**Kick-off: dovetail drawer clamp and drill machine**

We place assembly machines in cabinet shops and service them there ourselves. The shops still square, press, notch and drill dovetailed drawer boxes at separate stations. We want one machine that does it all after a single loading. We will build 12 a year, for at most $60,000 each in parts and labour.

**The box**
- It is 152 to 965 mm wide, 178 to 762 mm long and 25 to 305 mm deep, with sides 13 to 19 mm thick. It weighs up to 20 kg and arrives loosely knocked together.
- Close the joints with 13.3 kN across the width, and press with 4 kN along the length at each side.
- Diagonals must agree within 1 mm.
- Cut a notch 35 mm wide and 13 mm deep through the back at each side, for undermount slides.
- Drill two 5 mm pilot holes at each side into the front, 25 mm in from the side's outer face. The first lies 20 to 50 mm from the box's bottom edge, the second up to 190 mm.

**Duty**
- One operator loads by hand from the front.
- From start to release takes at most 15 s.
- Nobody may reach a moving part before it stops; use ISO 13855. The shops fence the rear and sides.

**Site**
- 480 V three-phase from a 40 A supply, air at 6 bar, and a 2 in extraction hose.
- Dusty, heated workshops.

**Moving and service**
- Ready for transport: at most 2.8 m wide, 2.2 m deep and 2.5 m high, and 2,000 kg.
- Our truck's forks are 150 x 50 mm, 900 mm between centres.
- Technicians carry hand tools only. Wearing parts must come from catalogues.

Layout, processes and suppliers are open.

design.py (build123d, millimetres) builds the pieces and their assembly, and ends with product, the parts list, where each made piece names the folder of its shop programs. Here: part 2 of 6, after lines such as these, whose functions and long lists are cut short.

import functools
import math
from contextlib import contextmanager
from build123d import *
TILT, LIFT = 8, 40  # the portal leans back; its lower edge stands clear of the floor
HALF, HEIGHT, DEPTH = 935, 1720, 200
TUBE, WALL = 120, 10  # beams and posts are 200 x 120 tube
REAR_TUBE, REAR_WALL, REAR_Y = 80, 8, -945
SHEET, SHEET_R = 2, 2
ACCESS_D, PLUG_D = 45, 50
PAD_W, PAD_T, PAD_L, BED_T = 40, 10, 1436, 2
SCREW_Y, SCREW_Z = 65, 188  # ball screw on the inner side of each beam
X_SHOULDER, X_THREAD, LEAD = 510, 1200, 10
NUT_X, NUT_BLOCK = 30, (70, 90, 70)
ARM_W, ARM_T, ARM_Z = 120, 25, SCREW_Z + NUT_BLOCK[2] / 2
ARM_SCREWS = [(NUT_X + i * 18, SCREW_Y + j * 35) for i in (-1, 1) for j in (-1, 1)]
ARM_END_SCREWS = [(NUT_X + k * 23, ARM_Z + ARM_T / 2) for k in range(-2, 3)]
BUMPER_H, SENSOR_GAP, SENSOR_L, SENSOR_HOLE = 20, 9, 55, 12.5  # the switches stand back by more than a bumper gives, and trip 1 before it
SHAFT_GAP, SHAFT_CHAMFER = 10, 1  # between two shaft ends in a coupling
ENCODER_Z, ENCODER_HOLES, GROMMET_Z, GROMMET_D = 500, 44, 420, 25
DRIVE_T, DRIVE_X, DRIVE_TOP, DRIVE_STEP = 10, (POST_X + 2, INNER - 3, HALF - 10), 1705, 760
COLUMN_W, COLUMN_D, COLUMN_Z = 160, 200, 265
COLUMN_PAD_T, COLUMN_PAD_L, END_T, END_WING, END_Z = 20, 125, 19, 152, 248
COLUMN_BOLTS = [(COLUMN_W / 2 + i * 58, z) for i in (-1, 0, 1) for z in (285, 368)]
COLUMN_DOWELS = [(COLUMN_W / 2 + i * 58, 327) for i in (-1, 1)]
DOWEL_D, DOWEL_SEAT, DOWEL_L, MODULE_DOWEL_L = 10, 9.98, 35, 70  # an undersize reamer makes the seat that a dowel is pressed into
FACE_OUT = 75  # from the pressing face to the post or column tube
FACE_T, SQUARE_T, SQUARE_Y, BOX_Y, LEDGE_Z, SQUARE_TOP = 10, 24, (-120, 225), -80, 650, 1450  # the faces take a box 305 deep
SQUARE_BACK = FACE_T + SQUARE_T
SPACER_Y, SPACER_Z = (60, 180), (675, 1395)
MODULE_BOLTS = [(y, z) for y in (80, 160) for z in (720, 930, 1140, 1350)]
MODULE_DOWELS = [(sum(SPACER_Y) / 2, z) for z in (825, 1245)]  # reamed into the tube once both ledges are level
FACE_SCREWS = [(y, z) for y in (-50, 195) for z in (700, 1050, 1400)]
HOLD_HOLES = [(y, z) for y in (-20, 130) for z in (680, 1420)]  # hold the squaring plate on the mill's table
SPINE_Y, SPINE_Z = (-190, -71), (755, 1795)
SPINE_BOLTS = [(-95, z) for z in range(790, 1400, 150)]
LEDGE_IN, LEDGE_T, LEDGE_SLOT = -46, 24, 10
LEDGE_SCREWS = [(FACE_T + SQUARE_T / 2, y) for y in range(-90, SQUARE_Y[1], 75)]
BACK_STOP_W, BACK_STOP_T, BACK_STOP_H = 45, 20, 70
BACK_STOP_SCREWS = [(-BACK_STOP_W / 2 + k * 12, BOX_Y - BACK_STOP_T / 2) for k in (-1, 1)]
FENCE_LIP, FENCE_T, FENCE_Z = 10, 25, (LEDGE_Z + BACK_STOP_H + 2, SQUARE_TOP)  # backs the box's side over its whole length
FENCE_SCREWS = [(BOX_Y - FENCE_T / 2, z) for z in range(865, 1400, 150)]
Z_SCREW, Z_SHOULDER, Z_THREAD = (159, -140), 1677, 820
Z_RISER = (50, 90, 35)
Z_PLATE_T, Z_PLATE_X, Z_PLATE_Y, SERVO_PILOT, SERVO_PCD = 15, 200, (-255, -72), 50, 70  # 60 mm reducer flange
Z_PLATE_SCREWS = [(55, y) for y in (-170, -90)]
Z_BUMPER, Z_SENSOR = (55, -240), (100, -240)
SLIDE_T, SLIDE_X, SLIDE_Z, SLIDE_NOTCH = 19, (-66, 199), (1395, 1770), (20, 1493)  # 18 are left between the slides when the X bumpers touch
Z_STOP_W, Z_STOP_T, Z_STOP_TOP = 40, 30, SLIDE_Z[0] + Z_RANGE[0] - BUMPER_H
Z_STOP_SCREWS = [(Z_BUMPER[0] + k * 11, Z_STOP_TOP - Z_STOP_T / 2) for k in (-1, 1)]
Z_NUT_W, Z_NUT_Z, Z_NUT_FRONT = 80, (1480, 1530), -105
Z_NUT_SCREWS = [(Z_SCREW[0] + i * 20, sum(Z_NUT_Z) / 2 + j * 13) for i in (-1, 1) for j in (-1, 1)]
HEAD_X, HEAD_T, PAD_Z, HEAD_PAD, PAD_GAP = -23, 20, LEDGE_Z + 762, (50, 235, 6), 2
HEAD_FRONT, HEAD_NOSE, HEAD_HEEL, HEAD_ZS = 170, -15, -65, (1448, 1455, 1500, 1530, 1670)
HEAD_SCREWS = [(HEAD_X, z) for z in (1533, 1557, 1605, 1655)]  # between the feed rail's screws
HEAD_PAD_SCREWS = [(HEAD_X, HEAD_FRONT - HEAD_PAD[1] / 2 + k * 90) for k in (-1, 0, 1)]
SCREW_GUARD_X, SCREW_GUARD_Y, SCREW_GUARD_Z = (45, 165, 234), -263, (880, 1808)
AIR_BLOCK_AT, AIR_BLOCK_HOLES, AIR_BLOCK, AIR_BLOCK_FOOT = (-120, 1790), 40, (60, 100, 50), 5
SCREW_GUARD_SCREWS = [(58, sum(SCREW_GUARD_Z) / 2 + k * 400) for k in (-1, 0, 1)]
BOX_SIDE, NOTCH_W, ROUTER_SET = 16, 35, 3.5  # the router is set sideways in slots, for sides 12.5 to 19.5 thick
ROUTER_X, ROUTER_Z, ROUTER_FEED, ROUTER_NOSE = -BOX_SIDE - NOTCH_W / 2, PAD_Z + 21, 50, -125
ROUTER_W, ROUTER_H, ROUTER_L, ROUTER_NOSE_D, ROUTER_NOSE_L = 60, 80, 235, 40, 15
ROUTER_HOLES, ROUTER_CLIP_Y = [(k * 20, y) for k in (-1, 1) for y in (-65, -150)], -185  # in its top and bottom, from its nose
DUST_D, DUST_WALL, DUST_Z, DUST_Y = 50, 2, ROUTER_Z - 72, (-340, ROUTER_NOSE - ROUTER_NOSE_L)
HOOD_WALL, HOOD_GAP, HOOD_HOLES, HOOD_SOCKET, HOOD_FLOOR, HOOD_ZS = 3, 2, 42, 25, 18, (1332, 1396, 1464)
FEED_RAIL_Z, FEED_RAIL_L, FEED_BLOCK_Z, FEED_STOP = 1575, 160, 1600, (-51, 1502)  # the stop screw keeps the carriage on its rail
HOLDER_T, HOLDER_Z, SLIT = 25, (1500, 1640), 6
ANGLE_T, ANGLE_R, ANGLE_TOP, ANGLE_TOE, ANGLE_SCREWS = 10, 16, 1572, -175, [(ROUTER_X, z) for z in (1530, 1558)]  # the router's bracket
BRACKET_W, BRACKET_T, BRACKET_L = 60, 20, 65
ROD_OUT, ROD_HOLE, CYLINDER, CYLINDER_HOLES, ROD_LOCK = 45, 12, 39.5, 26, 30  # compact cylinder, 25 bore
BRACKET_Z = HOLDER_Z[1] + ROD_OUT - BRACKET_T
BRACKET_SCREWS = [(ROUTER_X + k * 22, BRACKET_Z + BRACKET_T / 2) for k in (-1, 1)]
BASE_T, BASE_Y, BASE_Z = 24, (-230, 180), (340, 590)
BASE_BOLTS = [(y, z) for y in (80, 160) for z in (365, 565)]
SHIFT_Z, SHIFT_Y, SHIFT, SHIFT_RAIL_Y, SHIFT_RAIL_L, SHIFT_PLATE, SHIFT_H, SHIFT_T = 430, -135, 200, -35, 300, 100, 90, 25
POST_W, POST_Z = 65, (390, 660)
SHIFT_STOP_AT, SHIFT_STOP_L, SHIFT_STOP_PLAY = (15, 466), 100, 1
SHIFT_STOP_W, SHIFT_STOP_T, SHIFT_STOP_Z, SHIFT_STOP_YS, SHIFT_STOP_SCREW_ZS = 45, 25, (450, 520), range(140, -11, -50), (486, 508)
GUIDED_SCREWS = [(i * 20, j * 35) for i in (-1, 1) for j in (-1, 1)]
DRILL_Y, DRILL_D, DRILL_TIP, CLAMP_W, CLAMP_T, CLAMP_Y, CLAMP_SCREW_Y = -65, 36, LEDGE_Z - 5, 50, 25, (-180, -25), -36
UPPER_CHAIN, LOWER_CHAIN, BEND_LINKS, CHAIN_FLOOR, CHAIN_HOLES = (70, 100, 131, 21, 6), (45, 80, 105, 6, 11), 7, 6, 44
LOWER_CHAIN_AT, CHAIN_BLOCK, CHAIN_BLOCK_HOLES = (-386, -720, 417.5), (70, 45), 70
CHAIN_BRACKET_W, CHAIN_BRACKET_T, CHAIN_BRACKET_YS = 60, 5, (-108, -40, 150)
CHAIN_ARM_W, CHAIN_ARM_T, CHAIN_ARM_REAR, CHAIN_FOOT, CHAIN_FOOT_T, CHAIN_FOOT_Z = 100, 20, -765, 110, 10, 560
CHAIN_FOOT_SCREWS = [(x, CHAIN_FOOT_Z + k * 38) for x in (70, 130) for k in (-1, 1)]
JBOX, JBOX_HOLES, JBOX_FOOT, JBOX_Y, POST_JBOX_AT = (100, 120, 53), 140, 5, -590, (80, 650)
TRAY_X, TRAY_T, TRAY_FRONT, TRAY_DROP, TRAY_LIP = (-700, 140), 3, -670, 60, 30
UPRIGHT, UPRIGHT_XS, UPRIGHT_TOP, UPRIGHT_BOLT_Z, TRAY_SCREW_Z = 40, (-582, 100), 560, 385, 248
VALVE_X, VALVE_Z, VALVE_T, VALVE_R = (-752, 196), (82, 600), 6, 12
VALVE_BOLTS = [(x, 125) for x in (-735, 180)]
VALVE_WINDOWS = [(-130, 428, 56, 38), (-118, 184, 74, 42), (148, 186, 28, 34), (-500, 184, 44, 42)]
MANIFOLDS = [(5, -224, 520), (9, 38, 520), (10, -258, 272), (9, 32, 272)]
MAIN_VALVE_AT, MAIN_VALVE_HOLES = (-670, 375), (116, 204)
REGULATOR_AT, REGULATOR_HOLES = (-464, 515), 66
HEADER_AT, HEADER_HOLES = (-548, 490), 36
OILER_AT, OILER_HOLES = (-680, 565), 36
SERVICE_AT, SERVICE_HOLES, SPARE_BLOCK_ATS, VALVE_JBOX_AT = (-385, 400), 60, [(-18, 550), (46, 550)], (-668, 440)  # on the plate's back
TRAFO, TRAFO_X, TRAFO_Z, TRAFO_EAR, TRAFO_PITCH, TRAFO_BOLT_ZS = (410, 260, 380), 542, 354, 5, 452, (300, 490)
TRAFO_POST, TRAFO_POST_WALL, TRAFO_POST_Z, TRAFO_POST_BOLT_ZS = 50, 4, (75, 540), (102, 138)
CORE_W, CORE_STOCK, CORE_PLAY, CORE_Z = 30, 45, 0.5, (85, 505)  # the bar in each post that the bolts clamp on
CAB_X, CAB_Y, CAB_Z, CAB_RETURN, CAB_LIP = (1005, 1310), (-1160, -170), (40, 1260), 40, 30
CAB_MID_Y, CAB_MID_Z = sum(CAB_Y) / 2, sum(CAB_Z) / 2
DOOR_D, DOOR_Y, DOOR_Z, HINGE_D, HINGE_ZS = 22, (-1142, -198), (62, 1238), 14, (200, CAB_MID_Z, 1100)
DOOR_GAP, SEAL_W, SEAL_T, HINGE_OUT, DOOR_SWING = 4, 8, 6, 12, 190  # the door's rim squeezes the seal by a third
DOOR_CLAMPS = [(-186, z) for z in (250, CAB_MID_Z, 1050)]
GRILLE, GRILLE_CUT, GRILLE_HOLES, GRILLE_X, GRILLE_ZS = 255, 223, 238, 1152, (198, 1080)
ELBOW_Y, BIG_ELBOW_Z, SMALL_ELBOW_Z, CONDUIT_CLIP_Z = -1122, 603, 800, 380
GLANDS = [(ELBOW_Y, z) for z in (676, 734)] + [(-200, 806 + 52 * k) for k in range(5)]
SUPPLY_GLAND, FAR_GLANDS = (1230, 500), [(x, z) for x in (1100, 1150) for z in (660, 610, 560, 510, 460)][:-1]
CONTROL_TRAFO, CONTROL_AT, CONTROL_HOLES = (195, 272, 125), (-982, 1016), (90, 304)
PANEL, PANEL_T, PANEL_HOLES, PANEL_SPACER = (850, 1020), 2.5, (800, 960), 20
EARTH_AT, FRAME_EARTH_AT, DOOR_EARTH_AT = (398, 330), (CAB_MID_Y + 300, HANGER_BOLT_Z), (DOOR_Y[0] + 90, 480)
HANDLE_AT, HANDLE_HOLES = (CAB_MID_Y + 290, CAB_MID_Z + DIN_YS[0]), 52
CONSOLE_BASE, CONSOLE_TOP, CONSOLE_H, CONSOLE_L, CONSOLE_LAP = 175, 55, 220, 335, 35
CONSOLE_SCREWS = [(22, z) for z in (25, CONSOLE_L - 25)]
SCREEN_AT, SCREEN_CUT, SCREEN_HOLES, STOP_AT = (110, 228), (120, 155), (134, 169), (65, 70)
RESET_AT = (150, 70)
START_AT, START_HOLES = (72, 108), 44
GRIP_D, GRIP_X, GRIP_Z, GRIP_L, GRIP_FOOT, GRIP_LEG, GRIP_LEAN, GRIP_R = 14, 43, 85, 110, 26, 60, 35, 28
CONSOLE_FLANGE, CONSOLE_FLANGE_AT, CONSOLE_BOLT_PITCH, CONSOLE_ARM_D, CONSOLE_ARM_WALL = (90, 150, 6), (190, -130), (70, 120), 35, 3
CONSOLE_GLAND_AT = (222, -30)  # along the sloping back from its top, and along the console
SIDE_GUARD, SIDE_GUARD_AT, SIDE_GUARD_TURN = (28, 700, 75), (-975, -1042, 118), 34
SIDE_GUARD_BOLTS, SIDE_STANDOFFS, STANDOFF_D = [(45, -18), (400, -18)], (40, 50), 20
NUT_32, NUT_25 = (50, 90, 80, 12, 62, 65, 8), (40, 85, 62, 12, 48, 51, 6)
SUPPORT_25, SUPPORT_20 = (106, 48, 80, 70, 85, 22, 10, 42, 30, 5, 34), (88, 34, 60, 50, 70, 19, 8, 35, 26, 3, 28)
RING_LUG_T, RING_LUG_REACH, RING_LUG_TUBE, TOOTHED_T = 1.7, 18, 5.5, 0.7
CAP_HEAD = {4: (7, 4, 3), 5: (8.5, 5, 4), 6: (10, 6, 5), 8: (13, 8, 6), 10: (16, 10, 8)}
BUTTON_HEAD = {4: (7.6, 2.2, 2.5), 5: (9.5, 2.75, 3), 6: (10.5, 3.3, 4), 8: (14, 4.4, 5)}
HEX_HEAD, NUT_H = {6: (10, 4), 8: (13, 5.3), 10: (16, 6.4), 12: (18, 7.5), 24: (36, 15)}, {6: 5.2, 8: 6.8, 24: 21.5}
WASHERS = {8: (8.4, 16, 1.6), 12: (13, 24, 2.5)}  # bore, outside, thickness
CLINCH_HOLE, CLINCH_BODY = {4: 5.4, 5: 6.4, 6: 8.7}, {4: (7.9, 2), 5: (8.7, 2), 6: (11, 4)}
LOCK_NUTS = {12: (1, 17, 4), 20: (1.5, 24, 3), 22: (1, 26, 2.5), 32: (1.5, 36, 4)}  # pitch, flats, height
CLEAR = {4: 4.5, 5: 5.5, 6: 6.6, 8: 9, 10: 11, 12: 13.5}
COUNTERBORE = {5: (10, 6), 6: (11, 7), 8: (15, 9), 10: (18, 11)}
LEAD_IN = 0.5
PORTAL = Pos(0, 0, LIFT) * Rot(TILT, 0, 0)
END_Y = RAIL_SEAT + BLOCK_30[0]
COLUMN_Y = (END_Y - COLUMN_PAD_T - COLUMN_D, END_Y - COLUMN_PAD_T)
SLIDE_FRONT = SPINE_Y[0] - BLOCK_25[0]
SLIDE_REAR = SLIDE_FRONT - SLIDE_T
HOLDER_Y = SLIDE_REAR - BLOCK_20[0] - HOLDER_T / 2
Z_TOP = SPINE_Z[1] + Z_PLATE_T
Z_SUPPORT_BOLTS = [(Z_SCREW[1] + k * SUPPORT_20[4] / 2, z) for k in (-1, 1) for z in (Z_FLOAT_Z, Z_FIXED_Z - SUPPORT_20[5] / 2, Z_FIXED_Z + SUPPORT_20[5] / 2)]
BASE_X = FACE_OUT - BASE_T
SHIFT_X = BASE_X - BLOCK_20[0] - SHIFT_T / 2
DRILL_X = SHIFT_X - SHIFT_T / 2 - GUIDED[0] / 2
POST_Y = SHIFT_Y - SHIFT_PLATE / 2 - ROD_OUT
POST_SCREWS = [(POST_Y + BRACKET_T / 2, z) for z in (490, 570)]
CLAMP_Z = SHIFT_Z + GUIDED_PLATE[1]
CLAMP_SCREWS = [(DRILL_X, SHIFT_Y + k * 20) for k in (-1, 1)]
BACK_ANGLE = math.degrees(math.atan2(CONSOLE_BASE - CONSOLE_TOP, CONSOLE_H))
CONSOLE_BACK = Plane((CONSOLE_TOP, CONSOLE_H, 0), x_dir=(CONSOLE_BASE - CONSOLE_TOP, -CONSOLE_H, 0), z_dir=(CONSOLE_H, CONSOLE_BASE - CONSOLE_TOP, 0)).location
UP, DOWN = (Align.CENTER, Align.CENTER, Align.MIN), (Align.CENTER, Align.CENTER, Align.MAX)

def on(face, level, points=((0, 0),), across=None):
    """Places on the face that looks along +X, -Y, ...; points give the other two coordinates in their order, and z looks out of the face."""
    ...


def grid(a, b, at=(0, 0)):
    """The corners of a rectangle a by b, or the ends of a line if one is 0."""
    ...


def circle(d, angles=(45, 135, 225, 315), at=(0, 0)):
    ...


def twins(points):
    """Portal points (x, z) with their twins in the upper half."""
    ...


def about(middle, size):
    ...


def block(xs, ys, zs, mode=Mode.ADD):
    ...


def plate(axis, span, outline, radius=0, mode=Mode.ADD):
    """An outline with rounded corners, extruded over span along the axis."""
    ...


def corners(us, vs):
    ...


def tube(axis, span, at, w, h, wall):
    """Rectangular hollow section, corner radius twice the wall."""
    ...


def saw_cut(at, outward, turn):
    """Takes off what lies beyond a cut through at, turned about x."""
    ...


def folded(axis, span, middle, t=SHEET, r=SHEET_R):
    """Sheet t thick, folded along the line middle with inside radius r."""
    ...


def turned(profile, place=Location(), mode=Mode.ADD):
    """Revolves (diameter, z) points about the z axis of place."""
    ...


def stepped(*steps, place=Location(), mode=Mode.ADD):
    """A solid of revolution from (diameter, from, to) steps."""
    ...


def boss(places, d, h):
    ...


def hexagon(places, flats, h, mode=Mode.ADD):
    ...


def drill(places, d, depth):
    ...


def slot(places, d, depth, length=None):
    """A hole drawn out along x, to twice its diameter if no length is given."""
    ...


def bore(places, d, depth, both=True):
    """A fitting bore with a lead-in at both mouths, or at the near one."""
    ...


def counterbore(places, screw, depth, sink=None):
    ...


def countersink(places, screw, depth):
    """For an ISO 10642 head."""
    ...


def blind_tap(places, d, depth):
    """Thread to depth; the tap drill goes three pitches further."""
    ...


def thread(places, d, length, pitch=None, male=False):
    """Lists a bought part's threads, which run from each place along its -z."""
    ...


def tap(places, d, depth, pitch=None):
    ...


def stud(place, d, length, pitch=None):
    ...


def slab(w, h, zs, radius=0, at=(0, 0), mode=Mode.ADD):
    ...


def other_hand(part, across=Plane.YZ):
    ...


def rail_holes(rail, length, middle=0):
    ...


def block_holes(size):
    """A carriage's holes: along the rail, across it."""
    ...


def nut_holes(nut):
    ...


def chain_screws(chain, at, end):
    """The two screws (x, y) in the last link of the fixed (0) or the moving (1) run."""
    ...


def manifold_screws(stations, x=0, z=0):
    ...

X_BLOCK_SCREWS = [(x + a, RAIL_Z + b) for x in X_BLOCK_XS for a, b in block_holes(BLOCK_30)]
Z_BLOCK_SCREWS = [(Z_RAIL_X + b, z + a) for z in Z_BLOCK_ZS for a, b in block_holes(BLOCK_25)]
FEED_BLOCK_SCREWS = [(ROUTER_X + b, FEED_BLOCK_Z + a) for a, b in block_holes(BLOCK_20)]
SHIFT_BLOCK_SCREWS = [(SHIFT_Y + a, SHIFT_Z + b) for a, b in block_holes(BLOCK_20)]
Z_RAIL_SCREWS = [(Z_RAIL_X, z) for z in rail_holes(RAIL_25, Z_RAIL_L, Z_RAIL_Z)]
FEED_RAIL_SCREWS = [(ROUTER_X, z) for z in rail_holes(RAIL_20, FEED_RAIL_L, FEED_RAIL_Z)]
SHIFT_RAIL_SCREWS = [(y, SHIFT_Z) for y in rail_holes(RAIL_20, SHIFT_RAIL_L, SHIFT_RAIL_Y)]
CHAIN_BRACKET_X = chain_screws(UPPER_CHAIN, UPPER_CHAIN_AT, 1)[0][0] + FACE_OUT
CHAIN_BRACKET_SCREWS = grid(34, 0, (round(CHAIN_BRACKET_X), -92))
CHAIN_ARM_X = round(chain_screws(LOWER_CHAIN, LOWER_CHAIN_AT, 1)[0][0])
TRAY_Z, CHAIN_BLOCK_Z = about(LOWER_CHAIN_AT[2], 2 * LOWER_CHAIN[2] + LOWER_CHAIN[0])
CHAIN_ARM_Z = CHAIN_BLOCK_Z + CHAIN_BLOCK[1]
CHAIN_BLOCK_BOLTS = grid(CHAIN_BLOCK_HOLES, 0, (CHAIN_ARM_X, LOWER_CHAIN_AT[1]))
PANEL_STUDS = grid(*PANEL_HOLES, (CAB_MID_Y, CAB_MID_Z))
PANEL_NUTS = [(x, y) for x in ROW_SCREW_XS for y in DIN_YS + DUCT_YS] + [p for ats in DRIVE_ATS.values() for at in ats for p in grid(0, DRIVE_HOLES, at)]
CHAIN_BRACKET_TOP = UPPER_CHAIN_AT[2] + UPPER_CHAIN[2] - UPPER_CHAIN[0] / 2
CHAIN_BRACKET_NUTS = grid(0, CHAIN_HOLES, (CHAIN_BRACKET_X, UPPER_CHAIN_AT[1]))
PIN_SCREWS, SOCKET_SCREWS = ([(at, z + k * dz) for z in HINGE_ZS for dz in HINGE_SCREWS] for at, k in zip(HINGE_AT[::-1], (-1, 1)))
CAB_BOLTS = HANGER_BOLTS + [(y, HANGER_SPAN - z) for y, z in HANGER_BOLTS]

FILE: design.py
def make_nut_arm():
    with BuildPart() as arm:
        block(about(NUT_X, ARM_W), (SCREW_Y - NUT_BLOCK[1] / 2 - 5, END_Y), (ARM_Z, ARM_Z + ARM_T))
        counterbore(on("+Z", ARM_Z + ARM_T, ARM_SCREWS), 8, ARM_T)
        blind_tap(on("+Y", END_Y, ARM_END_SCREWS), 8, 22)
    return arm.part


# ---------------------------------------------------------------- travelling column
def make_column_tube():
    with BuildPart() as column:
        tube("Z", (COLUMN_Z, HEIGHT - COLUMN_Z), (COLUMN_W / 2, sum(COLUMN_Y) / 2), COLUMN_W, COLUMN_D, WALL)
        drill(on("-X", 0, MODULE_BOLTS + BASE_BOLTS), 10, WALL)
        bore(on("-X", 0, MODULE_DOWELS), DOWEL_SEAT, WALL, both=False)
        drill(on("+Y", COLUMN_Y[1], twins(COLUMN_BOLTS + COLUMN_DOWELS)), CLEAR[12], 2 * WALL)  # run-out for the pads' taps and reamers
        drill(on("-Y", COLUMN_Y[0], CHAIN_FOOT_SCREWS), 8, WALL)
    return column.part


def make_column_pad():
    with BuildPart() as pad:
        block((0, COLUMN_W), (COLUMN_Y[1], END_Y), (COLUMN_Z, COLUMN_Z + COLUMN_PAD_L))
        drill(on("+Y", END_Y, COLUMN_BOLTS), 12, COLUMN_PAD_T)
        bore(on("+Y", END_Y, COLUMN_DOWELS), DOWEL_SEAT, COLUMN_PAD_T, both=False)
    return pad.part


def make_end_plate():
    top, right = COLUMN_Z + COLUMN_PAD_L, COLUMN_W + END_WING
    with BuildPart() as end:
        plate("Y", (END_Y, END_Y + END_T), [(-END_WING, 0), (right, 0), (right, END_Z), (right - top + END_Z, top), (0, top), (0, END_Z + 5), (-END_WING, END_Z + 5)], 10)
        counterbore(on("+Y", END_Y + END_T, X_BLOCK_SCREWS), 10, END_T)
        counterbore(on("+Y", END_Y + END_T, ARM_END_SCREWS), 8, END_T)
        drill(on("+Y", END_Y + END_T, COLUMN_BOLTS), CLEAR[12], END_T)
        bore(on("+Y", END_Y + END_T, COLUMN_DOWELS), DOWEL_D, END_T)
    return end.part


def make_upper_end_plate():
    return other_hand(make_end_plate(), Plane.XY)


def make_chain_bracket():
    rear, rise, front = CHAIN_BRACKET_YS
    low, high = Z_TOP + CHAIN_BRACKET_T / 2, CHAIN_BRACKET_TOP - CHAIN_BRACKET_T / 2
    with BuildPart() as bracket:
        folded("X", about(round(CHAIN_BRACKET_X), CHAIN_BRACKET_W), [(rear, low), (rise, low), (rise, high), (front, high)], CHAIN_BRACKET_T, 6)
        drill(on("-Z", Z_TOP, CHAIN_BRACKET_SCREWS), CLEAR[6], CHAIN_BRACKET_T)
        drill(on("+Z", CHAIN_BRACKET_TOP, CHAIN_BRACKET_NUTS), CLINCH_HOLE[6], CHAIN_BRACKET_T)
    return bracket.part


def make_chain_arm_foot():
    with BuildPart() as foot:
        block(about(CHAIN_ARM_X - 5, CHAIN_FOOT + 10), (COLUMN_Y[0] - CHAIN_FOOT_T, COLUMN_Y[0]), about(CHAIN_FOOT_Z, CHAIN_FOOT))
        drill(on("+Y", COLUMN_Y[0], CHAIN_FOOT_SCREWS), CLEAR[8], CHAIN_FOOT_T)
    return foot.part


def make_chain_arm():
    """Level, so its end is cut to the portal's lean."""
    root = (PORTAL * Pos(0, COLUMN_Y[0] - CHAIN_FOOT_T, CHAIN_FOOT_Z)).position
    top = CHAIN_ARM_Z + CHAIN_ARM_T
    with BuildPart() as arm:
        block(about(CHAIN_ARM_X, CHAIN_ARM_W), (CHAIN_ARM_REAR, 0), (CHAIN_ARM_Z, top))
        saw_cut(root, "+Y", TILT)
        drill(on("+Z", top, CHAIN_BLOCK_BOLTS), CLEAR[8], CHAIN_ARM_T)
        drill(on("+Z", top, grid(0, JBOX_HOLES, (CHAIN_ARM_X, JBOX_Y))), 5, CHAIN_ARM_T)
    return arm.part


def make_chain_block():
    """Hangs under the arm's end and carries the chain's last link."""
    with BuildPart() as spacer:
        block(about(CHAIN_ARM_X, CHAIN_ARM_W), about(LOWER_CHAIN_AT[1], CHAIN_BLOCK[0]), (CHAIN_BLOCK_Z, CHAIN_ARM_Z))
        blind_tap(on("+Z", CHAIN_ARM_Z, CHAIN_BLOCK_BOLTS), 8, 17)
        blind_tap(on("-Z", CHAIN_BLOCK_Z, chain_screws(LOWER_CHAIN, LOWER_CHAIN_AT, 1)), 6, 16)
    return spacer.part


def make_chain_tray():
    y, z = REAR_Y + UPRIGHT + TRAY_T / 2, TRAY_Z - TRAY_T / 2
    with BuildPart() as tray:
        folded("X", TRAY_X, [(y, z - TRAY_DROP), (y, z), (TRAY_FRONT, z), (TRAY_FRONT, z + TRAY_LIP)], TRAY_T, TRAY_T + 1)
        drill(on("-Y", y - TRAY_T / 2, [(x, TRAY_SCREW_Z) for x in UPRIGHT_XS]), CLEAR[8], TRAY_T)
        drill(on("+Z", TRAY_Z, chain_screws(LOWER_CHAIN, LOWER_CHAIN_AT, 0)), CLINCH_HOLE[6], TRAY_T)
    return tray.part


# ---------------------------------------------------------------- pressing columns
def make_column_spacer():
    back = FACE_OUT - BED_T
    with BuildPart() as spacer:
        block((SQUARE_BACK, back), SPACER_Y, SPACER_Z)
        drill(on("+X", back, MODULE_BOLTS), CLEAR[10], back - SQUARE_BACK)
        bore(on("+X", back, MODULE_DOWELS), DOWEL_D, back - SQUARE_BACK)
    return spacer.part


def make_squaring_plate():
    with BuildPart() as square:
        block((FACE_T, SQUARE_BACK), SQUARE_Y, (LEDGE_Z, SQUARE_TOP))
        counterbore(on("-X", FACE_T, MODULE_BOLTS + SPINE_BOLTS), 10, SQUARE_T)
        bore(on("-X", FACE_T, MODULE_DOWELS), DOWEL_D, SQUARE_T)
        blind_tap(on("-X", FACE_T, FACE_SCREWS + FENCE_SCREWS), 6, 14)
        drill(on("-X", FACE_T, HOLD_HOLES), CLEAR[6], SQUARE_T)
        blind_tap(on("-Z", LEDGE_Z, LEDGE_SCREWS), 10, 18)
    return square.part


def make_fixed_squaring_plate():
    return other_hand(make_squaring_plate())


def make_pressing_face():
    with BuildPart() as face:
        plate("X", (0, FACE_T), corners((BOX_Y, SQUARE_Y[1]), (LEDGE_Z, SQUARE_TOP)), 3)
        countersink(on("-X", 0, FACE_SCREWS), 6, FACE_T)
    return face.part


def make_spine():
    with BuildPart() as spine:
        block((SQUARE_BACK, FACE_OUT), SPINE_Y, SPINE_Z)
        blind_tap(on("-Y", SPINE_Y[0], Z_RAIL_SCREWS), 6, 14)
        blind_tap(on("-Y", SPINE_Y[0], Z_STOP_SCREWS), 8, 17)
        blind_tap(on("-X", SQUARE_BACK, SPINE_BOLTS), 10, 20)
        blind_tap(on("+X", FACE_OUT, Z_SUPPORT_BOLTS), 8, 21)
        blind_tap(on("+Z", SPINE_Z[1], Z_PLATE_SCREWS), 8, 17)
        blind_tap(on("+Y", SPINE_Y[1], SCREW_GUARD_SCREWS), 6, 12)
    return spine.part


def make_fixed_spine():
    return other_hand(make_spine())


def make_ledge():
    with BuildPart() as ledge:
        block((LEDGE_IN, SQUARE_BACK), SQUARE_Y, (LEDGE_Z - LEDGE_T, LEDGE_Z))
        with BuildSketch(Plane.XY.offset(LEDGE_Z)):  # the drill passes here at every shift
            with Locations((DRILL_X, DRILL_Y + SHIFT / 2)):
                SlotCenterToCenter(SHIFT + LEDGE_SLOT, LEDGE_SLOT, rotation=90)
        extrude(amount=-LEDGE_T, mode=Mode.SUBTRACT)
        drill(on("+Z", LEDGE_Z, LEDGE_SCREWS), CLEAR[10], LEDGE_T)
        drill(on("+Z", LEDGE_Z, BACK_STOP_SCREWS), CLEAR[8], LEDGE_T)
    return ledge.part


def make_back_stop():
    with BuildPart() as stop:
        block((-BACK_STOP_W, 0), (BOX_Y - BACK_STOP_T, BOX_Y), (LEDGE_Z, LEDGE_Z + BACK_STOP_H))
        blind_tap(on("-Z", LEDGE_Z, BACK_STOP_SCREWS), 8, 18)
    return stop.part


def make_back_fence():
    with BuildPart() as fence:
        block((-FENCE_LIP, FACE_T), (BOX_Y - FENCE_T, BOX_Y), FENCE_Z)
        counterbore(on("-X", -FENCE_LIP, FENCE_SCREWS), 6, FENCE_LIP + FACE_T)
    return fence.part


def make_support_riser():
    with BuildPart() as riser:
        Box(*Z_RISER)
        drill(on("+X", Z_RISER[0] / 2, grid(SUPPORT_20[4], SUPPORT_20[5])), CLEAR[8], Z_RISER[0])
    return riser.part


def make_servo_plate():
    with BuildPart() as top:
        plate("Z", (SPINE_Z[1], Z_TOP), corners((SQUARE_BACK, Z_PLATE_X), Z_PLATE_Y), 5)
        bore(on("+Z", Z_TOP, [Z_SCREW]), SERVO_PILOT, Z_PLATE_T)
        drill(on("+Z", Z_TOP, circle(SERVO_PCD, at=Z_SCREW)), CLEAR[5], Z_PLATE_T)
        drill(on("+Z", Z_TOP, Z_PLATE_SCREWS), CLEAR[8], Z_PLATE_T)
        drill(on("+Z", Z_TOP, CHAIN_BRACKET_SCREWS + [Z_BUMPER]), 6, Z_PLATE_T)
        drill(on("+Z", Z_TOP, [Z_SENSOR]), SENSOR_HOLE, Z_PLATE_T)
    return top.part


def make_slide_stop():
    with BuildPart() as stop:
        block((FACE_OUT - Z_STOP_W, FACE_OUT), (SPINE_Y[0] - BRACKET_L, SPINE_Y[0]), (Z_STOP_TOP - Z_STOP_T, Z_STOP_TOP))
        drill(on("+Y", SPINE_Y[0], Z_STOP_SCREWS), CLEAR[8], BRACKET_L)
        drill(on("+Z", Z_STOP_TOP, [Z_BUMPER]), 6, Z_STOP_T)
    return stop.part


def make_screw_guard():
    root, lip, side = SCREW_GUARD_X
    y = SPINE_Y[1] + SHEET / 2
    with BuildPart() as guard:
        folded("Z", SCREW_GUARD_Z, [(root, y), (side, y), (side, SCREW_GUARD_Y), (lip, SCREW_GUARD_Y)])
        drill(on("-Y", SPINE_Y[1], SCREW_GUARD_SCREWS), CLEAR[6], SHEET)
        drill(on("+X", side + SHEET / 2, grid(AIR_BLOCK_HOLES, 0, AIR_BLOCK_AT)), CLINCH_HOLE[5], SHEET)
    return guard.part


# ---------------------------------------------------------------- slides
def make_slide_plate():
    (inner, outer), (low, top), (notch_x, notch_z) = SLIDE_X, SLIDE_Z, SLIDE_NOTCH
    with BuildPart() as slide:
        plate("Y", (SLIDE_REAR, SLIDE_FRONT), [(notch_x, low), (outer, low), (outer, top), (inner, top), (inner, notch_z), (notch_x, notch_z)], 10)
        counterbore(on("-Y", SLIDE_REAR, Z_BLOCK_SCREWS), 6, SLIDE_T, CAP_HEAD[6][1])
        counterbore(on("-Y", SLIDE_REAR, Z_NUT_SCREWS + HEAD_SCREWS), 8, SLIDE_T)
        drill(on("-Y", SLIDE_REAR, FEED_RAIL_SCREWS), 5, SLIDE_T)
        drill(on("-Y", SLIDE_REAR, BRACKET_SCREWS), 6, SLIDE_T)
        drill(on("-Y", SLIDE_REAR, [FEED_STOP]), 8, SLIDE_T)
    return slide.part


def make_fixed_slide_plate():
    return other_hand(make_slide_plate())


def make_nut_housing():
    with BuildPart() as housing:
        block(about(Z_SCREW[0], Z_NUT_W), (SLIDE_FRONT, Z_NUT_FRONT), Z_NUT_Z)
        bore(on("+Z", Z_NUT_Z[1], [Z_SCREW]), NUT_25[0], Z_NUT_Z[1] - Z_NUT_Z[0])
        blind_tap(on("+Z", Z_NUT_Z[1], [(Z_SCREW[0] + a, Z_SCREW[1] + b) for a, b in nut_holes(NUT_25)]), 6, 15)
        blind_tap(on("-Y", SLIDE_FRONT, Z_NUT_SCREWS), 8, 17)
    return housing.part


def make_head_arm():
    """Reaches over the router and under the upper beam."""
    under, (nose, heel, root, neck, top) = PAD_Z + HEAD_PAD[2], HEAD_ZS
    with BuildPart() as arm:
        plate("X", about(HEAD_X, HEAD_T), [(SLIDE_FRONT, root), (HEAD_HEEL - root + heel, root), (HEAD_HEEL, heel), (HEAD_HEEL, under), (HEAD_FRONT, under),
                                           (HEAD_FRONT, nose),
                                           (HEAD_NOSE, nose), (HEAD_NOSE, neck), (HEAD_NOSE - top + neck, top), (SLIDE_FRONT, top)])
        fillet(arm.edges().filter_by(Axis.X).sort_by_distance((HEAD_X, HEAD_NOSE, nose))[0], 10)
        blind_tap(on("-Y", SLIDE_FRONT, HEAD_SCREWS), 8, 17)
        blind_tap(on("-Z", under, HEAD_PAD_SCREWS), 6, 12)
    return arm.part


def make_clamp_pad():
    width, length, t = HEAD_PAD
    with BuildPart() as pad:
        block((-PAD_GAP - width, -PAD_GAP), (HEAD_FRONT - length, HEAD_FRONT), (PAD_Z, PAD_Z + t))
        countersink(on("-Z", PAD_Z, HEAD_PAD_SCREWS), 6, t)
    return pad.part


def pinch_screw(face_x, point, width):
    """M6 across a slit: counterbored on the +x side, tapped beyond the slit."""
    counterbore(on("+X", face_x, [point]), 6, width / 2, width / 2 - 18)
    drill(on("-X", face_x - width, [point]), 6, width / 2)


def make_router_holder():
    rear = HOLDER_Y - HOLDER_T / 2
    with BuildPart() as holder:
        block(about(ROUTER_X, ROUTER_W), about(HOLDER_Y, HOLDER_T), HOLDER_Z)
        counterbore(on("-Y", rear, FEED_BLOCK_SCREWS), 5, HOLDER_T, 10)
        blind_tap(on("-Y", rear, ANGLE_SCREWS) + on("+Z", HOLDER_Z[1], [(ROUTER_X, HOLDER_Y)]), 8, 16)
    return holder.part


ANGLE_REAR, ANGLE_SEAT = HOLDER_Y - HOLDER_T / 2 - ANGLE_T, ROUTER_Z + ROUTER_H / 2 + ANGLE_T
ROUTER_SCREWS = [(ROUTER_X + x, ROUTER_NOSE + y) for x, y in ROUTER_HOLES]
HOOD_SCREWS = grid(HOOD_HOLES, HOOD_HOLES, (ROUTER_X, ROUTER_Z))


def make_router_bracket():
    """The router hangs under its leg."""
    y, z = ANGLE_REAR + ANGLE_T / 2, ANGLE_SEAT - ANGLE_T / 2
    with BuildPart() as bracket:
        folded("X", about(ROUTER_X, ROUTER_W), [(y, ANGLE_TOP), (y, z), (ANGLE_TOE, z)], ANGLE_T, ANGLE_R)
        slot(on("-Y", ANGLE_REAR, ANGLE_SCREWS), ANGLE_T, ANGLE_T, 8 + 2 * ROUTER_SET)
        drill(on("+Z", ANGLE_SEAT, ROUTER_SCREWS), CLEAR[6], ANGLE_T)
    return bracket.part


def make_router_hood():
    """Shrouds the cutter up to the box, and leads the chips down into the dust tube; the back fence closes its outer side."""
    rear, front, (low, knee, top), t = DUST_Y[1], BOX_Y - HOOD_GAP, HOOD_ZS, HOOD_WALL
    duct = on("-Y", rear - HOOD_SOCKET, [(ROUTER_X, DUST_Z)])
    with BuildPart() as hood:
        plate("X", about(ROUTER_X, ROUTER_W), [(rear, low), (rear + HOOD_FLOOR, low), (front, knee), (front, top), (rear, top)])
        plate("X", about(ROUTER_X, ROUTER_W - 2 * t), [(rear + t, low + t), (rear + HOOD_FLOOR - 2, low + t), (front - t, knee + 1), (front - t, knee + t), (front, knee + t),
                                                       (front, top - t), (rear + t, top - t)], mode=Mode.SUBTRACT)
        block((-FENCE_LIP - ROUTER_SET - 1, 0), (BOX_Y - FENCE_T - HOOD_GAP, front), (low, top), Mode.SUBTRACT)
        boss(on("-Y", rear, [(ROUTER_X, DUST_Z)]), DUST_D + 2 * t, HOOD_SOCKET)
        drill(duct, DUST_D + 0.5, HOOD_SOCKET)
        drill(duct, DUST_D - 2 * DUST_WALL, HOOD_SOCKET + t)
        drill(on("-Y", rear, [(ROUTER_X, ROUTER_Z)]), ROUTER_NOSE_D + 0.5, t)
        drill(on("-Y", rear, HOOD_SCREWS), CLEAR[4], t)
    return hood.part


def make_fixed_router_hood():
    return other_hand(make_router_hood())


def make_cylinder_bracket():
    top = BRACKET_Z + BRACKET_T
    with BuildPart() as bracket:
        block(about(ROUTER_X, BRACKET_W), (SLIDE_REAR - BRACKET_L, SLIDE_REAR), (BRACKET_Z, top))
        drill(on("+Z", top, [(ROUTER_X, HOLDER_Y)]), ROD_HOLE + 0.5, BRACKET_T)
        drill(on("+Z", top, grid(CYLINDER_HOLES, CYLINDER_HOLES, (ROUTER_X, HOLDER_Y))), CLEAR[5], BRACKET_T)
        drill(on("+Y", SLIDE_REAR, BRACKET_SCREWS), CLEAR[6], BRACKET_L)
    return bracket.part


def make_dust_tube():
    """The rear end takes a flexible 50 mm hose, which leads to the branch piece on the workshop's hose."""
    with BuildPart() as duct:
        turned(corners((DUST_D - 2 * DUST_WALL, DUST_D), DUST_Y), on("+Y", 0)[0])
    return duct.part


# ---------------------------------------------------------------- predrills
def make_drill_base():
    with BuildPart() as base:
        block((BASE_X, FACE_OUT), BASE_Y, BASE_Z)
        drill(on("-X", BASE_X, BASE_BOLTS), CLEAR[10], BASE_T)
        drill(on("-X", BASE_X, POST_SCREWS), CLEAR[8], BASE_T)
        drill(on("-X", BASE_X, SHIFT_RAIL_SCREWS), 5, BASE_T)
        drill(on("-X", BASE_X, [(y, z) for y in SHIFT_STOP_YS for z in SHIFT_STOP_SCREW_ZS]), 8, BASE_T)
    return base.part


def make_shift_plate():
    inner = SHIFT_X - SHIFT_T / 2
    with BuildPart() as shift:
        block(about(SHIFT_X, SHIFT_T), about(SHIFT_Y, SHIFT_PLATE), about(SHIFT_Z, SHIFT_H))
        counterbore(on("-X", inner, SHIFT_BLOCK_SCREWS), 5, SHIFT_T, 10)
        blind_tap(on("-X", inner, [(SHIFT_Y + a, SHIFT_Z + b) for a, b in GUIDED_SCREWS]), 6, 12)
        blind_tap(on("-Y", SHIFT_Y - SHIFT_PLATE / 2, [(SHIFT_X, SHIFT_Z)]), 8, 16)
    return shift.part


def make_shift_post():
    with BuildPart() as post:
        block((BASE_X - POST_W, BASE_X), (POST_Y, POST_Y + BRACKET_T), POST_Z)
        drill(on("-Y", POST_Y, [(SHIFT_X, SHIFT_Z)]), ROD_HOLE + 0.5, BRACKET_T)
        drill(on("-Y", POST_Y, grid(CYLINDER_HOLES, CYLINDER_HOLES, (SHIFT_X, SHIFT_Z))), CLEAR[5], BRACKET_T)
        drill(on("-Y", POST_Y, [SHIFT_STOP_AT]), 8, BRACKET_T)
        blind_tap(on("+X", BASE_X, POST_SCREWS), 8, 18)
    return post.part


SHIFT_STOP_SCREWS = [(SHIFT_STOP_YS[0], z) for z in SHIFT_STOP_SCREW_ZS]


def make_shift_stop():
    """It is moved along the base in steps, and its screw covers what lies between them."""
    y = SHIFT_STOP_YS[0]
    with BuildPart() as stop:
        block((BASE_X - SHIFT_STOP_W, BASE_X), about(y, SHIFT_STOP_T), SHIFT_STOP_Z)
        counterbore(on("-X", BASE_X - SHIFT_STOP_W, SHIFT_STOP_SCREWS), 8, SHIFT_STOP_W)
        drill(on("+Y", y + SHIFT_STOP_T / 2, [SHIFT_STOP_AT]), 8, SHIFT_STOP_T)
    return stop.part


def make_drill_clamp():
    top = CLAMP_Z + CLAMP_T
    with BuildPart() as clamp:
        block(about(DRILL_X, CLAMP_W), CLAMP_Y, (CLAMP_Z, top))
        bore(on("+Z", top, [(DRILL_X, DRILL_Y)]), DRILL_D, CLAMP_T)
        block(about(DRILL_X, SLIT), (DRILL_Y, CLAMP_Y[1]), (CLAMP_Z, top), Mode.SUBTRACT)
        pinch_screw(DRILL_X + CLAMP_W / 2, (CLAMP_SCREW_Y, CLAMP_Z + CLAMP_T / 2), CLAMP_W)
        drill(on("+Z", top, CLAMP_SCREWS), CLEAR[6], CLAMP_T)
    return clamp.part

# ---------------------------------------------------------------- valve plate, transformer posts, side guard
def make_valve_plate():
    with BuildPart() as board:
        plate("Y", (0, VALVE_T), corners(VALVE_X, VALVE_Z), VALVE_R)
        for x, z, w, h in VALVE_WINDOWS:
            plate("Y", (0, VALVE_T), corners(about(x, w), about(z, h)), 5, Mode.SUBTRACT)
        drill(on("-Y", 0, VALVE_BOLTS + [(x, UPRIGHT_BOLT_Z) for x in UPRIGHT_XS]), CLEAR[8], VALVE_T)
        drill(on("-Y", 0, [p for m in MANIFOLDS for p in manifold_screws(*m)] + grid(*MAIN_VALVE_HOLES, MAIN_VALVE_AT) + grid(REGULATOR_HOLES, 0, REGULATOR_AT)
                 + grid(0, HEADER_HOLES, HEADER_AT) + grid(0, OILER_HOLES, OILER_AT) + grid(SERVICE_HOLES, 0, SERVICE_AT)
                 + grid(0, JBOX_HOLES, VALVE_JBOX_AT) + [p for at in SPARE_BLOCK_ATS for p in grid(AIR_BLOCK_HOLES, 0, at)]), 5, VALVE_T)
    return board.part


def make_transformer_post():
    with BuildPart() as post:
        tube("Z", TRAFO_POST_Z, (0, -TRAFO_POST / 2), TRAFO_POST, TRAFO_POST, TRAFO_POST_WALL)
        drill(on("-Y", -TRAFO_POST, [(0, z) for z in TRAFO_POST_BOLT_ZS]), CLEAR[8], TRAFO_POST)
        drill(on("-Y", -TRAFO_POST, [(0, z) for z in TRAFO_BOLT_ZS]), CLEAR[8], TRAFO_POST_WALL)
    return post.part


def make_post_core():
    rear = TRAFO_POST_WALL - TRAFO_POST
    with BuildPart() as core:
        block(about(0, CORE_W), (rear, -TRAFO_POST_WALL - CORE_PLAY), CORE_Z)
        drill(on("-Y", rear, [(0, z) for z in TRAFO_POST_BOLT_ZS]), CLEAR[8], TRAFO_POST)
        blind_tap(on("-Y", rear, [(0, z) for z in TRAFO_BOLT_ZS]), 8, 16)
    return core.part


def make_side_guard():
    flange, length, web = SIDE_GUARD
    x, z = -SHEET / 2, (web - SHEET) / 2
    with BuildPart() as guard:
        folded("Y", (0, length), [(-flange, -z), (x, -z), (x, z), (-flange, z)])
        drill(on("+X", 0, SIDE_GUARD_BOLTS), CLEAR[8], SHEET)
    return guard.part


# ---------------------------------------------------------------- cabinet
def make_cabinet_shell():
    (back, front), (near, far), half = CAB_X, CAB_Y, SHEET / 2
    with BuildPart() as shell:
        folded("Z", (CAB_Z[0] + SHEET, CAB_Z[1] - SHEET), [(front - half, near + CAB_RETURN), (front - half, near + half), (back + half, near + half),
                                                           (back + half, far - half), (front - half, far - half), (front - half, far - CAB_RETURN)])
        for (face, y), z in zip((("-Y", near), ("+Y", far)), GRILLE_ZS):
            plate("Y", about(y, 2 * SHEET), corners(about(GRILLE_X, GRILLE_CUT), about(z, GRILLE_CUT)), 3, Mode.SUBTRACT)
            drill(on(face, y, grid(GRILLE_HOLES, GRILLE_HOLES, (GRILLE_X, z))), CLINCH_HOLE[4], SHEET)
        drill(on("-X", back, CAB_BOLTS), CLEAR[10], SHEET)
        drill(on("-X", back, [FRAME_EARTH_AT, (ELBOW_Y, CONDUIT_CLIP_Z)]), CLEAR[6], SHEET)
        drill(on("-X", back, PANEL_STUDS), 6, SHEET)
        drill(on("-X", back, grid(*CONTROL_HOLES, CONTROL_AT)), CLEAR[8], SHEET)
        drill(on("-X", back, GLANDS + [(ELBOW_Y, SMALL_ELBOW_Z)]) + on("+Y", far, FAR_GLANDS), 20.5, SHEET)
        drill(on("-X", back, [(ELBOW_Y, BIG_ELBOW_Z)]) + on("+Y", far, [SUPPLY_GLAND]), 32.5, SHEET)
        drill(on("+X", front, DOOR_CLAMPS), CLINCH_HOLE[5], SHEET)
        drill(on("+X", front, PIN_SCREWS), CLEAR[4], SHEET)
    return shell.part


def make_cabinet_cap():
    """The floor; turned over, the roof. Its lip closes the front between the shell's returns."""
    front, half, lip = CAB_X[1], SHEET / 2, CAB_Y[1] - CAB_Y[0] - 2 * CAB_RETURN - 1
    with BuildPart() as cap:
        plate("Z", (0, SHEET), corners(CAB_X, CAB_Y), SHEET + SHEET_R)
        block((front - 3 * SHEET, front), about(CAB_MID_Y, lip + 2 * SHEET), (0, SHEET), Mode.SUBTRACT)  # bend reliefs, which the weld fills
        folded("Y", about(CAB_MID_Y, lip), [(front - CAB_RETURN, half), (front - half, half), (front - half, CAB_LIP)])
    return cap.part


def make_cabinet_door():
    x, half, corner = DOOR_D - SHEET / 2, SHEET / 2, SHEET + SHEET_R + 0.5
    (near, far), (low, top) = DOOR_Y, DOOR_Z
    with BuildPart() as door:
        folded("Z", (low + corner, top - corner), [(DOOR_GAP, near + half), (x, near + half), (x, far - half), (DOOR_GAP, far - half)])
        folded("Y", (near + corner, far - corner), [(DOOR_GAP, low + half), (x, low + half), (x, top - half), (DOOR_GAP, top - half)])
        for y, z in ((near + half, low + half), (far - half, top - half)):  # the rims meet; their seams and reliefs are filled with sealant before painting
            block((DOOR_GAP, DOOR_D - corner), about(y, SHEET), DOOR_Z)
            block((DOOR_GAP, DOOR_D - corner), (near + SHEET + 0.3, far - SHEET - 0.3), about(z, SHEET))
        drill(on("+X", DOOR_D, [HANDLE_AT]), 22.5, SHEET)
        drill(on("+X", DOOR_D, grid(0, HANDLE_HOLES, HANDLE_AT)), CLINCH_HOLE[4], SHEET)
        drill(on("+X", DOOR_D, [DOOR_EARTH_AT]), 6, SHEET)
        drill(on("-Y", near, [(x - CAB_X[1], z) for x, z in SOCKET_SCREWS]), CLEAR[4], SHEET)
    return door.part


def make_back_panel():
    with BuildPart() as panel:
        plate("Z", (-PANEL_T, 0), corners(about(0, PANEL[0]), about(0, PANEL[1])), 5)
        drill(on("+Z", 0, grid(*PANEL_HOLES)), CLEAR[6], PANEL_T)
        drill(on("+Z", 0, PANEL_NUTS), CLINCH_HOLE[5], PANEL_T)
        drill(on("+Z", 0, [EARTH_AT]), 6, PANEL_T)
    return panel.part


# ---------------------------------------------------------------- console
def make_console_shell():
    half, slope = SHEET / 2, (CONSOLE_BASE - CONSOLE_TOP) / CONSOLE_H
    inset = half / math.cos(math.radians(BACK_ANGLE))
    with BuildPart() as shell:
        folded("Z", (0, CONSOLE_L), [(SHEET + SHEET_R + 1, half), (CONSOLE_BASE - inset - slope * half, half), (CONSOLE_TOP - inset + slope * half, CONSOLE_H - half),
                                     (SHEET + SHEET_R + 1, CONSOLE_H - half)])
        drill(on("-Y", 0, CONSOLE_SCREWS) + on("+Y", CONSOLE_H, CONSOLE_SCREWS), CLINCH_HOLE[4], SHEET)
        drill([CONSOLE_BACK * p for p in on("+Z", 0, grid(*CONSOLE_BOLT_PITCH, CONSOLE_FLANGE_AT))], CLINCH_HOLE[6], SHEET)
        drill([CONSOLE_BACK * Pos(*CONSOLE_GLAND_AT)], 20.5, SHEET)
        drill(on("+Y", CONSOLE_H, grid(0, GRIP_L, (GRIP_X, GRIP_Z))), CLEAR[6], SHEET)
    return shell.part


def make_console_end():
    with BuildPart() as end:
        plate("Z", (0, SHEET), [(SHEET, 0), (CONSOLE_BASE, 0), (CONSOLE_TOP, CONSOLE_H), (SHEET, CONSOLE_H)], SHEET + SHEET_R)
        drill(on("+Z", SHEET, grid(START_HOLES, 0, START_AT)), CLINCH_HOLE[4], SHEET)
        drill(on("+Z", SHEET, [START_AT]), 24, SHEET)
    return end.part


def make_console_panel():
    half = SHEET / 2
    with BuildPart() as panel:
        folded("Z", (-SHEET, CONSOLE_L + SHEET), [(CONSOLE_LAP, -half), (half, -half), (half, CONSOLE_H + half), (CONSOLE_LAP, CONSOLE_H + half)])
        plate("X", (0, SHEET), corners(about(SCREEN_AT[0], SCREEN_CUT[0]), about(SCREEN_AT[1], SCREEN_CUT[1])), 2, Mode.SUBTRACT)
        drill(on("-X", 0, grid(*SCREEN_HOLES, SCREEN_AT)), CLINCH_HOLE[4], SHEET)
        drill(on("-X", 0, [STOP_AT, RESET_AT]), 22.3, SHEET)
        drill(on("-Y", -SHEET, CONSOLE_SCREWS) + on("+Y", CONSOLE_H + SHEET, CONSOLE_SCREWS), CLEAR[4], SHEET)
    return panel.part


def make_console_handle():
    """Its bow leans toward the panel."""
    leg = [(0, 0), (0, GRIP_FOOT), *circle(2 * GRIP_LEG, [90 + GRIP_LEAN], (0, GRIP_FOOT))]
    with BuildPart() as handle:
        with BuildLine() as path:
            FilletPolyline(*[(-GRIP_L / 2, y, z) for y, z in leg], *[(GRIP_L / 2, y, z) for y, z in leg[::-1]], radius=GRIP_R)
        with BuildSketch(Plane.XY):
            with Locations((-GRIP_L / 2, 0)):
                Circle(GRIP_D / 2)
        sweep(path=path.line)
        blind_tap(on("-Z", 0, grid(GRIP_L, 0)), 6, 12)
    return handle.part


# ---------------------------------------------------------------- standard parts
def make_cap_screw(d, length):
    head, h, key = CAP_HEAD[d]
    with BuildPart() as screw:
        turned([(0, -length), (d, -length), (d, 0), (head, 0), (head, 0.9 * h), (head - 0.2 * h, h), (0, h)])
        hexagon([Pos(0, 0, 0.45 * h)], key, h, Mode.SUBTRACT)
    return screw.part


def make_button_screw(d, length):
    head, h, key = BUTTON_HEAD[d]
    with BuildPart() as screw:
        turned([(0, -length), (d, -length), (d, 0), (head, 0), (head, 0.15 * h), (0.9 * head, 0.4 * h), (1.2 * key, h), (0, h)])
        hexagon([Pos(0, 0, 0.4 * h)], key, h, Mode.SUBTRACT)
    return screw.part


def make_countersunk_screw(d, length):
    with BuildPart() as screw:
        turned([(0, -length), (d, -length), (d, -0.62 * d), (2.24 * d, 0), (0, 0)])
        hexagon([Pos(0, 0, -0.37 * d)], BUTTON_HEAD[d][2], d, Mode.SUBTRACT)
    return screw.part


def make_hex_bolt(d, length):
    with BuildPart() as bolt:
        Cylinder(d / 2, length, align=DOWN)
        hexagon([Pos()], *HEX_HEAD[d])
    return bolt.part


def make_set_screw(d, length):
    with BuildPart() as screw:
        turned([(0, -length), (d - 1.2, -length), (d, 0.6 - length), (d, 0), (0, 0)])
        hexagon([Pos(0, 0, -0.5 * d)], d / 2, d, Mode.SUBTRACT)
    return screw.part


def make_nut(d):
    with BuildPart() as nut:
        hexagon([Pos()], HEX_HEAD[d][0], NUT_H[d])
        drill([Pos(0, 0, NUT_H[d])], d, NUT_H[d])
    return nut.part


def make_washer(d):
    with BuildPart() as washer:
        turned(corners(WASHERS[d][:2], (0, WASHERS[d][2])))
    return washer.part


def make_toothed_washer():
    with BuildPart() as washer:
        turned(corners((6.4, 11), (0, TOOTHED_T)))
        with PolarLocations(5.5, 8):
            Box(2.4, 1.6, TOOTHED_T, align=UP, mode=Mode.SUBTRACT)
    return washer.part


def make_ring_lug():
    """The wire leaves along +x."""
    with BuildPart() as lug:
        Cylinder(5, RING_LUG_T, align=UP)
        block((0, RING_LUG_REACH - 6), (-2, 2), (0, RING_LUG_T))
        stepped((RING_LUG_TUBE, RING_LUG_REACH - 8, RING_LUG_REACH), place=on("+X", 0, [(0, RING_LUG_TUBE / 2 + 0.1)])[0])
        drill([Pos(0, 0, RING_LUG_T)], 6.4, RING_LUG_T)
    return lug.part


def make_clinch_nut(d):
    """Its knurled shank points to -z."""
    body, h = CLINCH_BODY[d]
    with BuildPart() as nut:
        stepped((CLINCH_HOLE[d], -0.9, 0), (body, 0, h))
        drill([Pos(0, 0, h)], d, h + 1)
    return nut.part


def make_clinch_stud(length):
    """Its head lies flush in the sheet, at z = 0."""
    with BuildPart() as pin:
        Cylinder(3, length, align=UP)
        chamfer(pin.edges().group_by(Axis.Z)[-1], 0.6)
    return pin.part


def make_panel_spacer():
    with BuildPart() as spacer:
        turned(corners((6.4, 12), (0, PANEL_SPACER)))
    return spacer.part


def make_hole_plug():
    shank = ACCESS_D - 0.1
    with BuildPart() as plug:
        turned([(0, 1.5), (PLUG_D - 2, 1.5), (PLUG_D, 0), (shank, 0), (shank, -SHEET), (shank + 1.1, -SHEET - 0.6), (shank - 1, -10), (shank - 3, -10),
                (shank - 3, 0), (0, 0)])
        with Locations((0, 0, -0.8)):
            with PolarLocations(ACCESS_D / 2, 8):
                Box(8, 3, 10, align=DOWN, mode=Mode.SUBTRACT)  # between its fingers
    return plug.part


def make_grommet():
    with BuildPart() as grommet:
        turned([(12, 3), (GROMMET_D + 5, 3), (GROMMET_D + 5, 0), (GROMMET_D, 0), (GROMMET_D, -DRIVE_T), (GROMMET_D + 2, -DRIVE_T), (GROMMET_D - 2, -DRIVE_T - 3),
                (12, -DRIVE_T - 3)])
    return grommet.part


def make_dowel(length):
    with BuildPart() as dowel:
        Cylinder(DOWEL_D / 2, length, align=UP)
        chamfer(dowel.edges().filter_by(GeomType.CIRCLE), 1)
    return dowel.part


def make_key(coupling):
    with BuildPart() as key:
        with BuildSketch():
            SlotOverall(coupling[2] + 2, coupling[3])
        extrude(amount=coupling[3])
    return key.part


def make_lock_nut(d):
    pitch, flats, h = LOCK_NUTS[d]
    with BuildPart() as nut:
        hexagon([Pos()], flats, h)
        tap([Pos(0, 0, h)], d, h, pitch)
    return nut.part


def make_bumper(d, h, screw, length):
    with BuildPart() as bumper:
        Cylinder(d / 2, h, align=UP)
        fillet(bumper.edges().group_by(Axis.Z)[-1], d / 10)
        stud(Pos(), screw, length)
    return bumper.part


def make_pipe_clip(d, stand):
    """Its stud points to -z; the pipe lies along y, and one screw draws the band shut."""
    pipe = on("+Y", 0, [(0, stand)])[0]
    with BuildPart() as clip:
        stud(Pos(), 6, 10)
        boss([Pos()], 14, stand - d / 2)
        stepped((d + 6, -10, 10), place=pipe)
        slab(8, 20, (stand + d / 2, stand + d / 2 + 14))
        boss(on("+X", -7, [(0, stand + d / 2 + 9)]), 8, 14)
        stepped((d, -10, 10), place=pipe, mode=Mode.SUBTRACT)
    return clip.part


def make_proximity_switch():
    """Its sensing face is at z = 0."""
    with BuildPart() as switch:
        stud(Pos(), 12, SENSOR_L - 5, 1)
        stepped((8, -SENSOR_L, 5 - SENSOR_L))
    return switch.part


# ---------------------------------------------------------------- guides, screws and bearings
def rail_outline(rail, play=0):
    w, n, h = rail[0] / 2 + play, rail[2] / 2 + play, rail[1]
    half = [(w, -play), (w, 0.45 * h), (n, 0.58 * h), (n, 0.68 * h), (w, 0.8 * h), (w, 0.95 * h + play), (w - 0.05 * h, h + play)]
    return half + [(-y, z) for y, z in reversed(half)]


def make_rail(rail, length):
    with BuildPart() as bar:
        plate("X", about(0, length), rail_outline(rail))
        holes = on("+Z", rail[1], [(x, 0) for x in rail_holes(rail, length)])
        drill(holes, rail[5], rail[1])
        drill(holes, rail[6], rail[7])
    return bar.part


def make_carriage(size, rail):
    h, gap, w, body, flange, length, steel = size[:7]
    with BuildPart() as carriage:
        slab(steel, body, (gap, h))
        slab(steel, w, (h - flange, h))
        slab(length, body - 2, (gap, h - 2))  # end caps with their wipers
        plate("X", about(0, length), rail_outline(rail, 0.05), mode=Mode.SUBTRACT)
        tap(on("+Z", h, block_holes(size)), *size[10:])
    return carriage.part


def key_seat(end, way, coupling):
    """Where the key lies in a shaft along z; way points from the shaft's end into it."""
    return on("+X", coupling[2] / 2 + coupling[4] - coupling[3], [(0, end + way * (coupling[6] - SHAFT_GAP / 2))], "+Z")[0]


def key_shape(end, way, coupling, mode=Mode.ADD):
    """The key that a motor or gearbox is sold with or, taken away, a keyway."""
    with BuildSketch(Plane(key_seat(end, way, coupling)), mode=Mode.PRIVATE) as outline:
        SlotOverall(coupling[2] + 2, coupling[3])
    extrude(outline.sketch, coupling[3], mode=mode)


def make_ball_screw(size, length, coupling):
    """The shoulder for the fixed bearing lies at z = 0, the ball thread above it; the floating bearing is pressed on the far end (k5)."""
    d, journal, journal_l, thread_l, pitch, end, end_l, float_l = size
    with BuildPart() as screw:
        stepped((end, -journal_l - end_l, -journal_l), (journal, -journal_l, 0), (d, 0, length), (journal + 0.01, length, length + float_l))
        chamfer([screw.edges().filter_by(GeomType.CIRCLE).sort_by(Axis.Z)[k] for k in (0, -1)], LEAD_IN)
        key_shape(-journal_l - end_l, 1, coupling, Mode.SUBTRACT)
        thread([Pos(0, 0, length)], d, length, LEAD, male=True)
        thread([Pos(0, 0, thread_l - journal_l)], journal, thread_l, pitch, male=True)
    return screw.part


def make_ball_nut(size, d):
    """The flange seats at z = 0."""
    body, length, flange, t, flats, _, screw = size
    with BuildPart() as nut:
        stepped((flange, -t, 0), (body, 0, length - t))
        slab(flange, flats, (-t, length), mode=Mode.INTERSECT)
        stepped((8, -1, 5), (6, 5, 12), place=on("-X", -flange / 2, [(0, -t / 2)])[0])  # grease nipple
        drill(on("+Z", 0, nut_holes(size)), CLEAR[screw], t)
        drill([Pos(0, 0, length - t)], d + 0.1, length)
        thread([Pos(0, 0, length - t)], d, length, LEAD)
    return nut.part


def support_holes(size, fixed):
    return grid(size[5] if fixed else 0, size[4])


def make_support(size, fixed):
    """Stands on z = 0, with its bore along x."""
    w, centre, h, side, _, _, screw, fixed_l, float_l, _, ring = size
    length, hump = fixed_l if fixed else float_l, size[4] / 2 - COUNTERBORE[screw][0] / 2 - 1
    with BuildPart() as housing:
        plate("X", about(0, length), [(-w / 2, 0), (w / 2, 0), (w / 2, side), (hump, side), (hump, h), (-hump, h), (-hump, side), (-w / 2, side)], 1)
        stepped((ring + 0.1, -length, -6.03), (ring + 6.1, -6.03, 6.03), (ring + 0.1, 6.03, length), place=on("+X", 0, [(0, centre)])[0], mode=Mode.SUBTRACT)
        counterbore(on("+Z", side, support_holes(size, fixed)), screw, side)
    return housing.part


def make_support_ring(size, journal, fixed):
    """The inner rings of its bearings, with the spacers that the seals run on."""
    half, ring = (size[7] / 2 + size[9] if fixed else size[8] / 2), size[10]
    with BuildPart() as rings:
        stepped((ring, -half, -6), (ring + 6, -6, 6), (ring, 6, half))
        bore([Pos(0, 0, half)], journal, 2 * half)
    return rings.part


def make_shaft_nut(size):
    journal, pitch = size[1], size[4]
    d, h = journal + 12, size[3] - 6
    with BuildPart() as nut:
        Cylinder(d / 2, h, align=UP)
        with PolarLocations(d / 2, 4):
            Box(4, 5, h, align=UP, mode=Mode.SUBTRACT)
        tap([Pos(0, 0, h)], journal, h, pitch)
    return nut.part


def set_screw_places(size):
    """Over the keys of a coupling."""
    return on("+X", size[2] / 2 + size[4] + size[7], grid(0, 2 * size[6]))


def make_coupling(size):
    d, length, shaft, key, over, screw, at, _ = size
    with BuildPart() as coupling:
        stepped((d, -length / 2, -8), (d - 2, -8, 8), (d, 8, length / 2))
        bore([Pos(0, 0, length / 2)], shaft, length)
        block((0, shaft / 2 + over + 0.3), about(0, key), about(0, length), Mode.SUBTRACT)
        tap(on("+X", d / 2, grid(0, 2 * at)), screw, (d - shaft) / 2 - over)
    return coupling.part
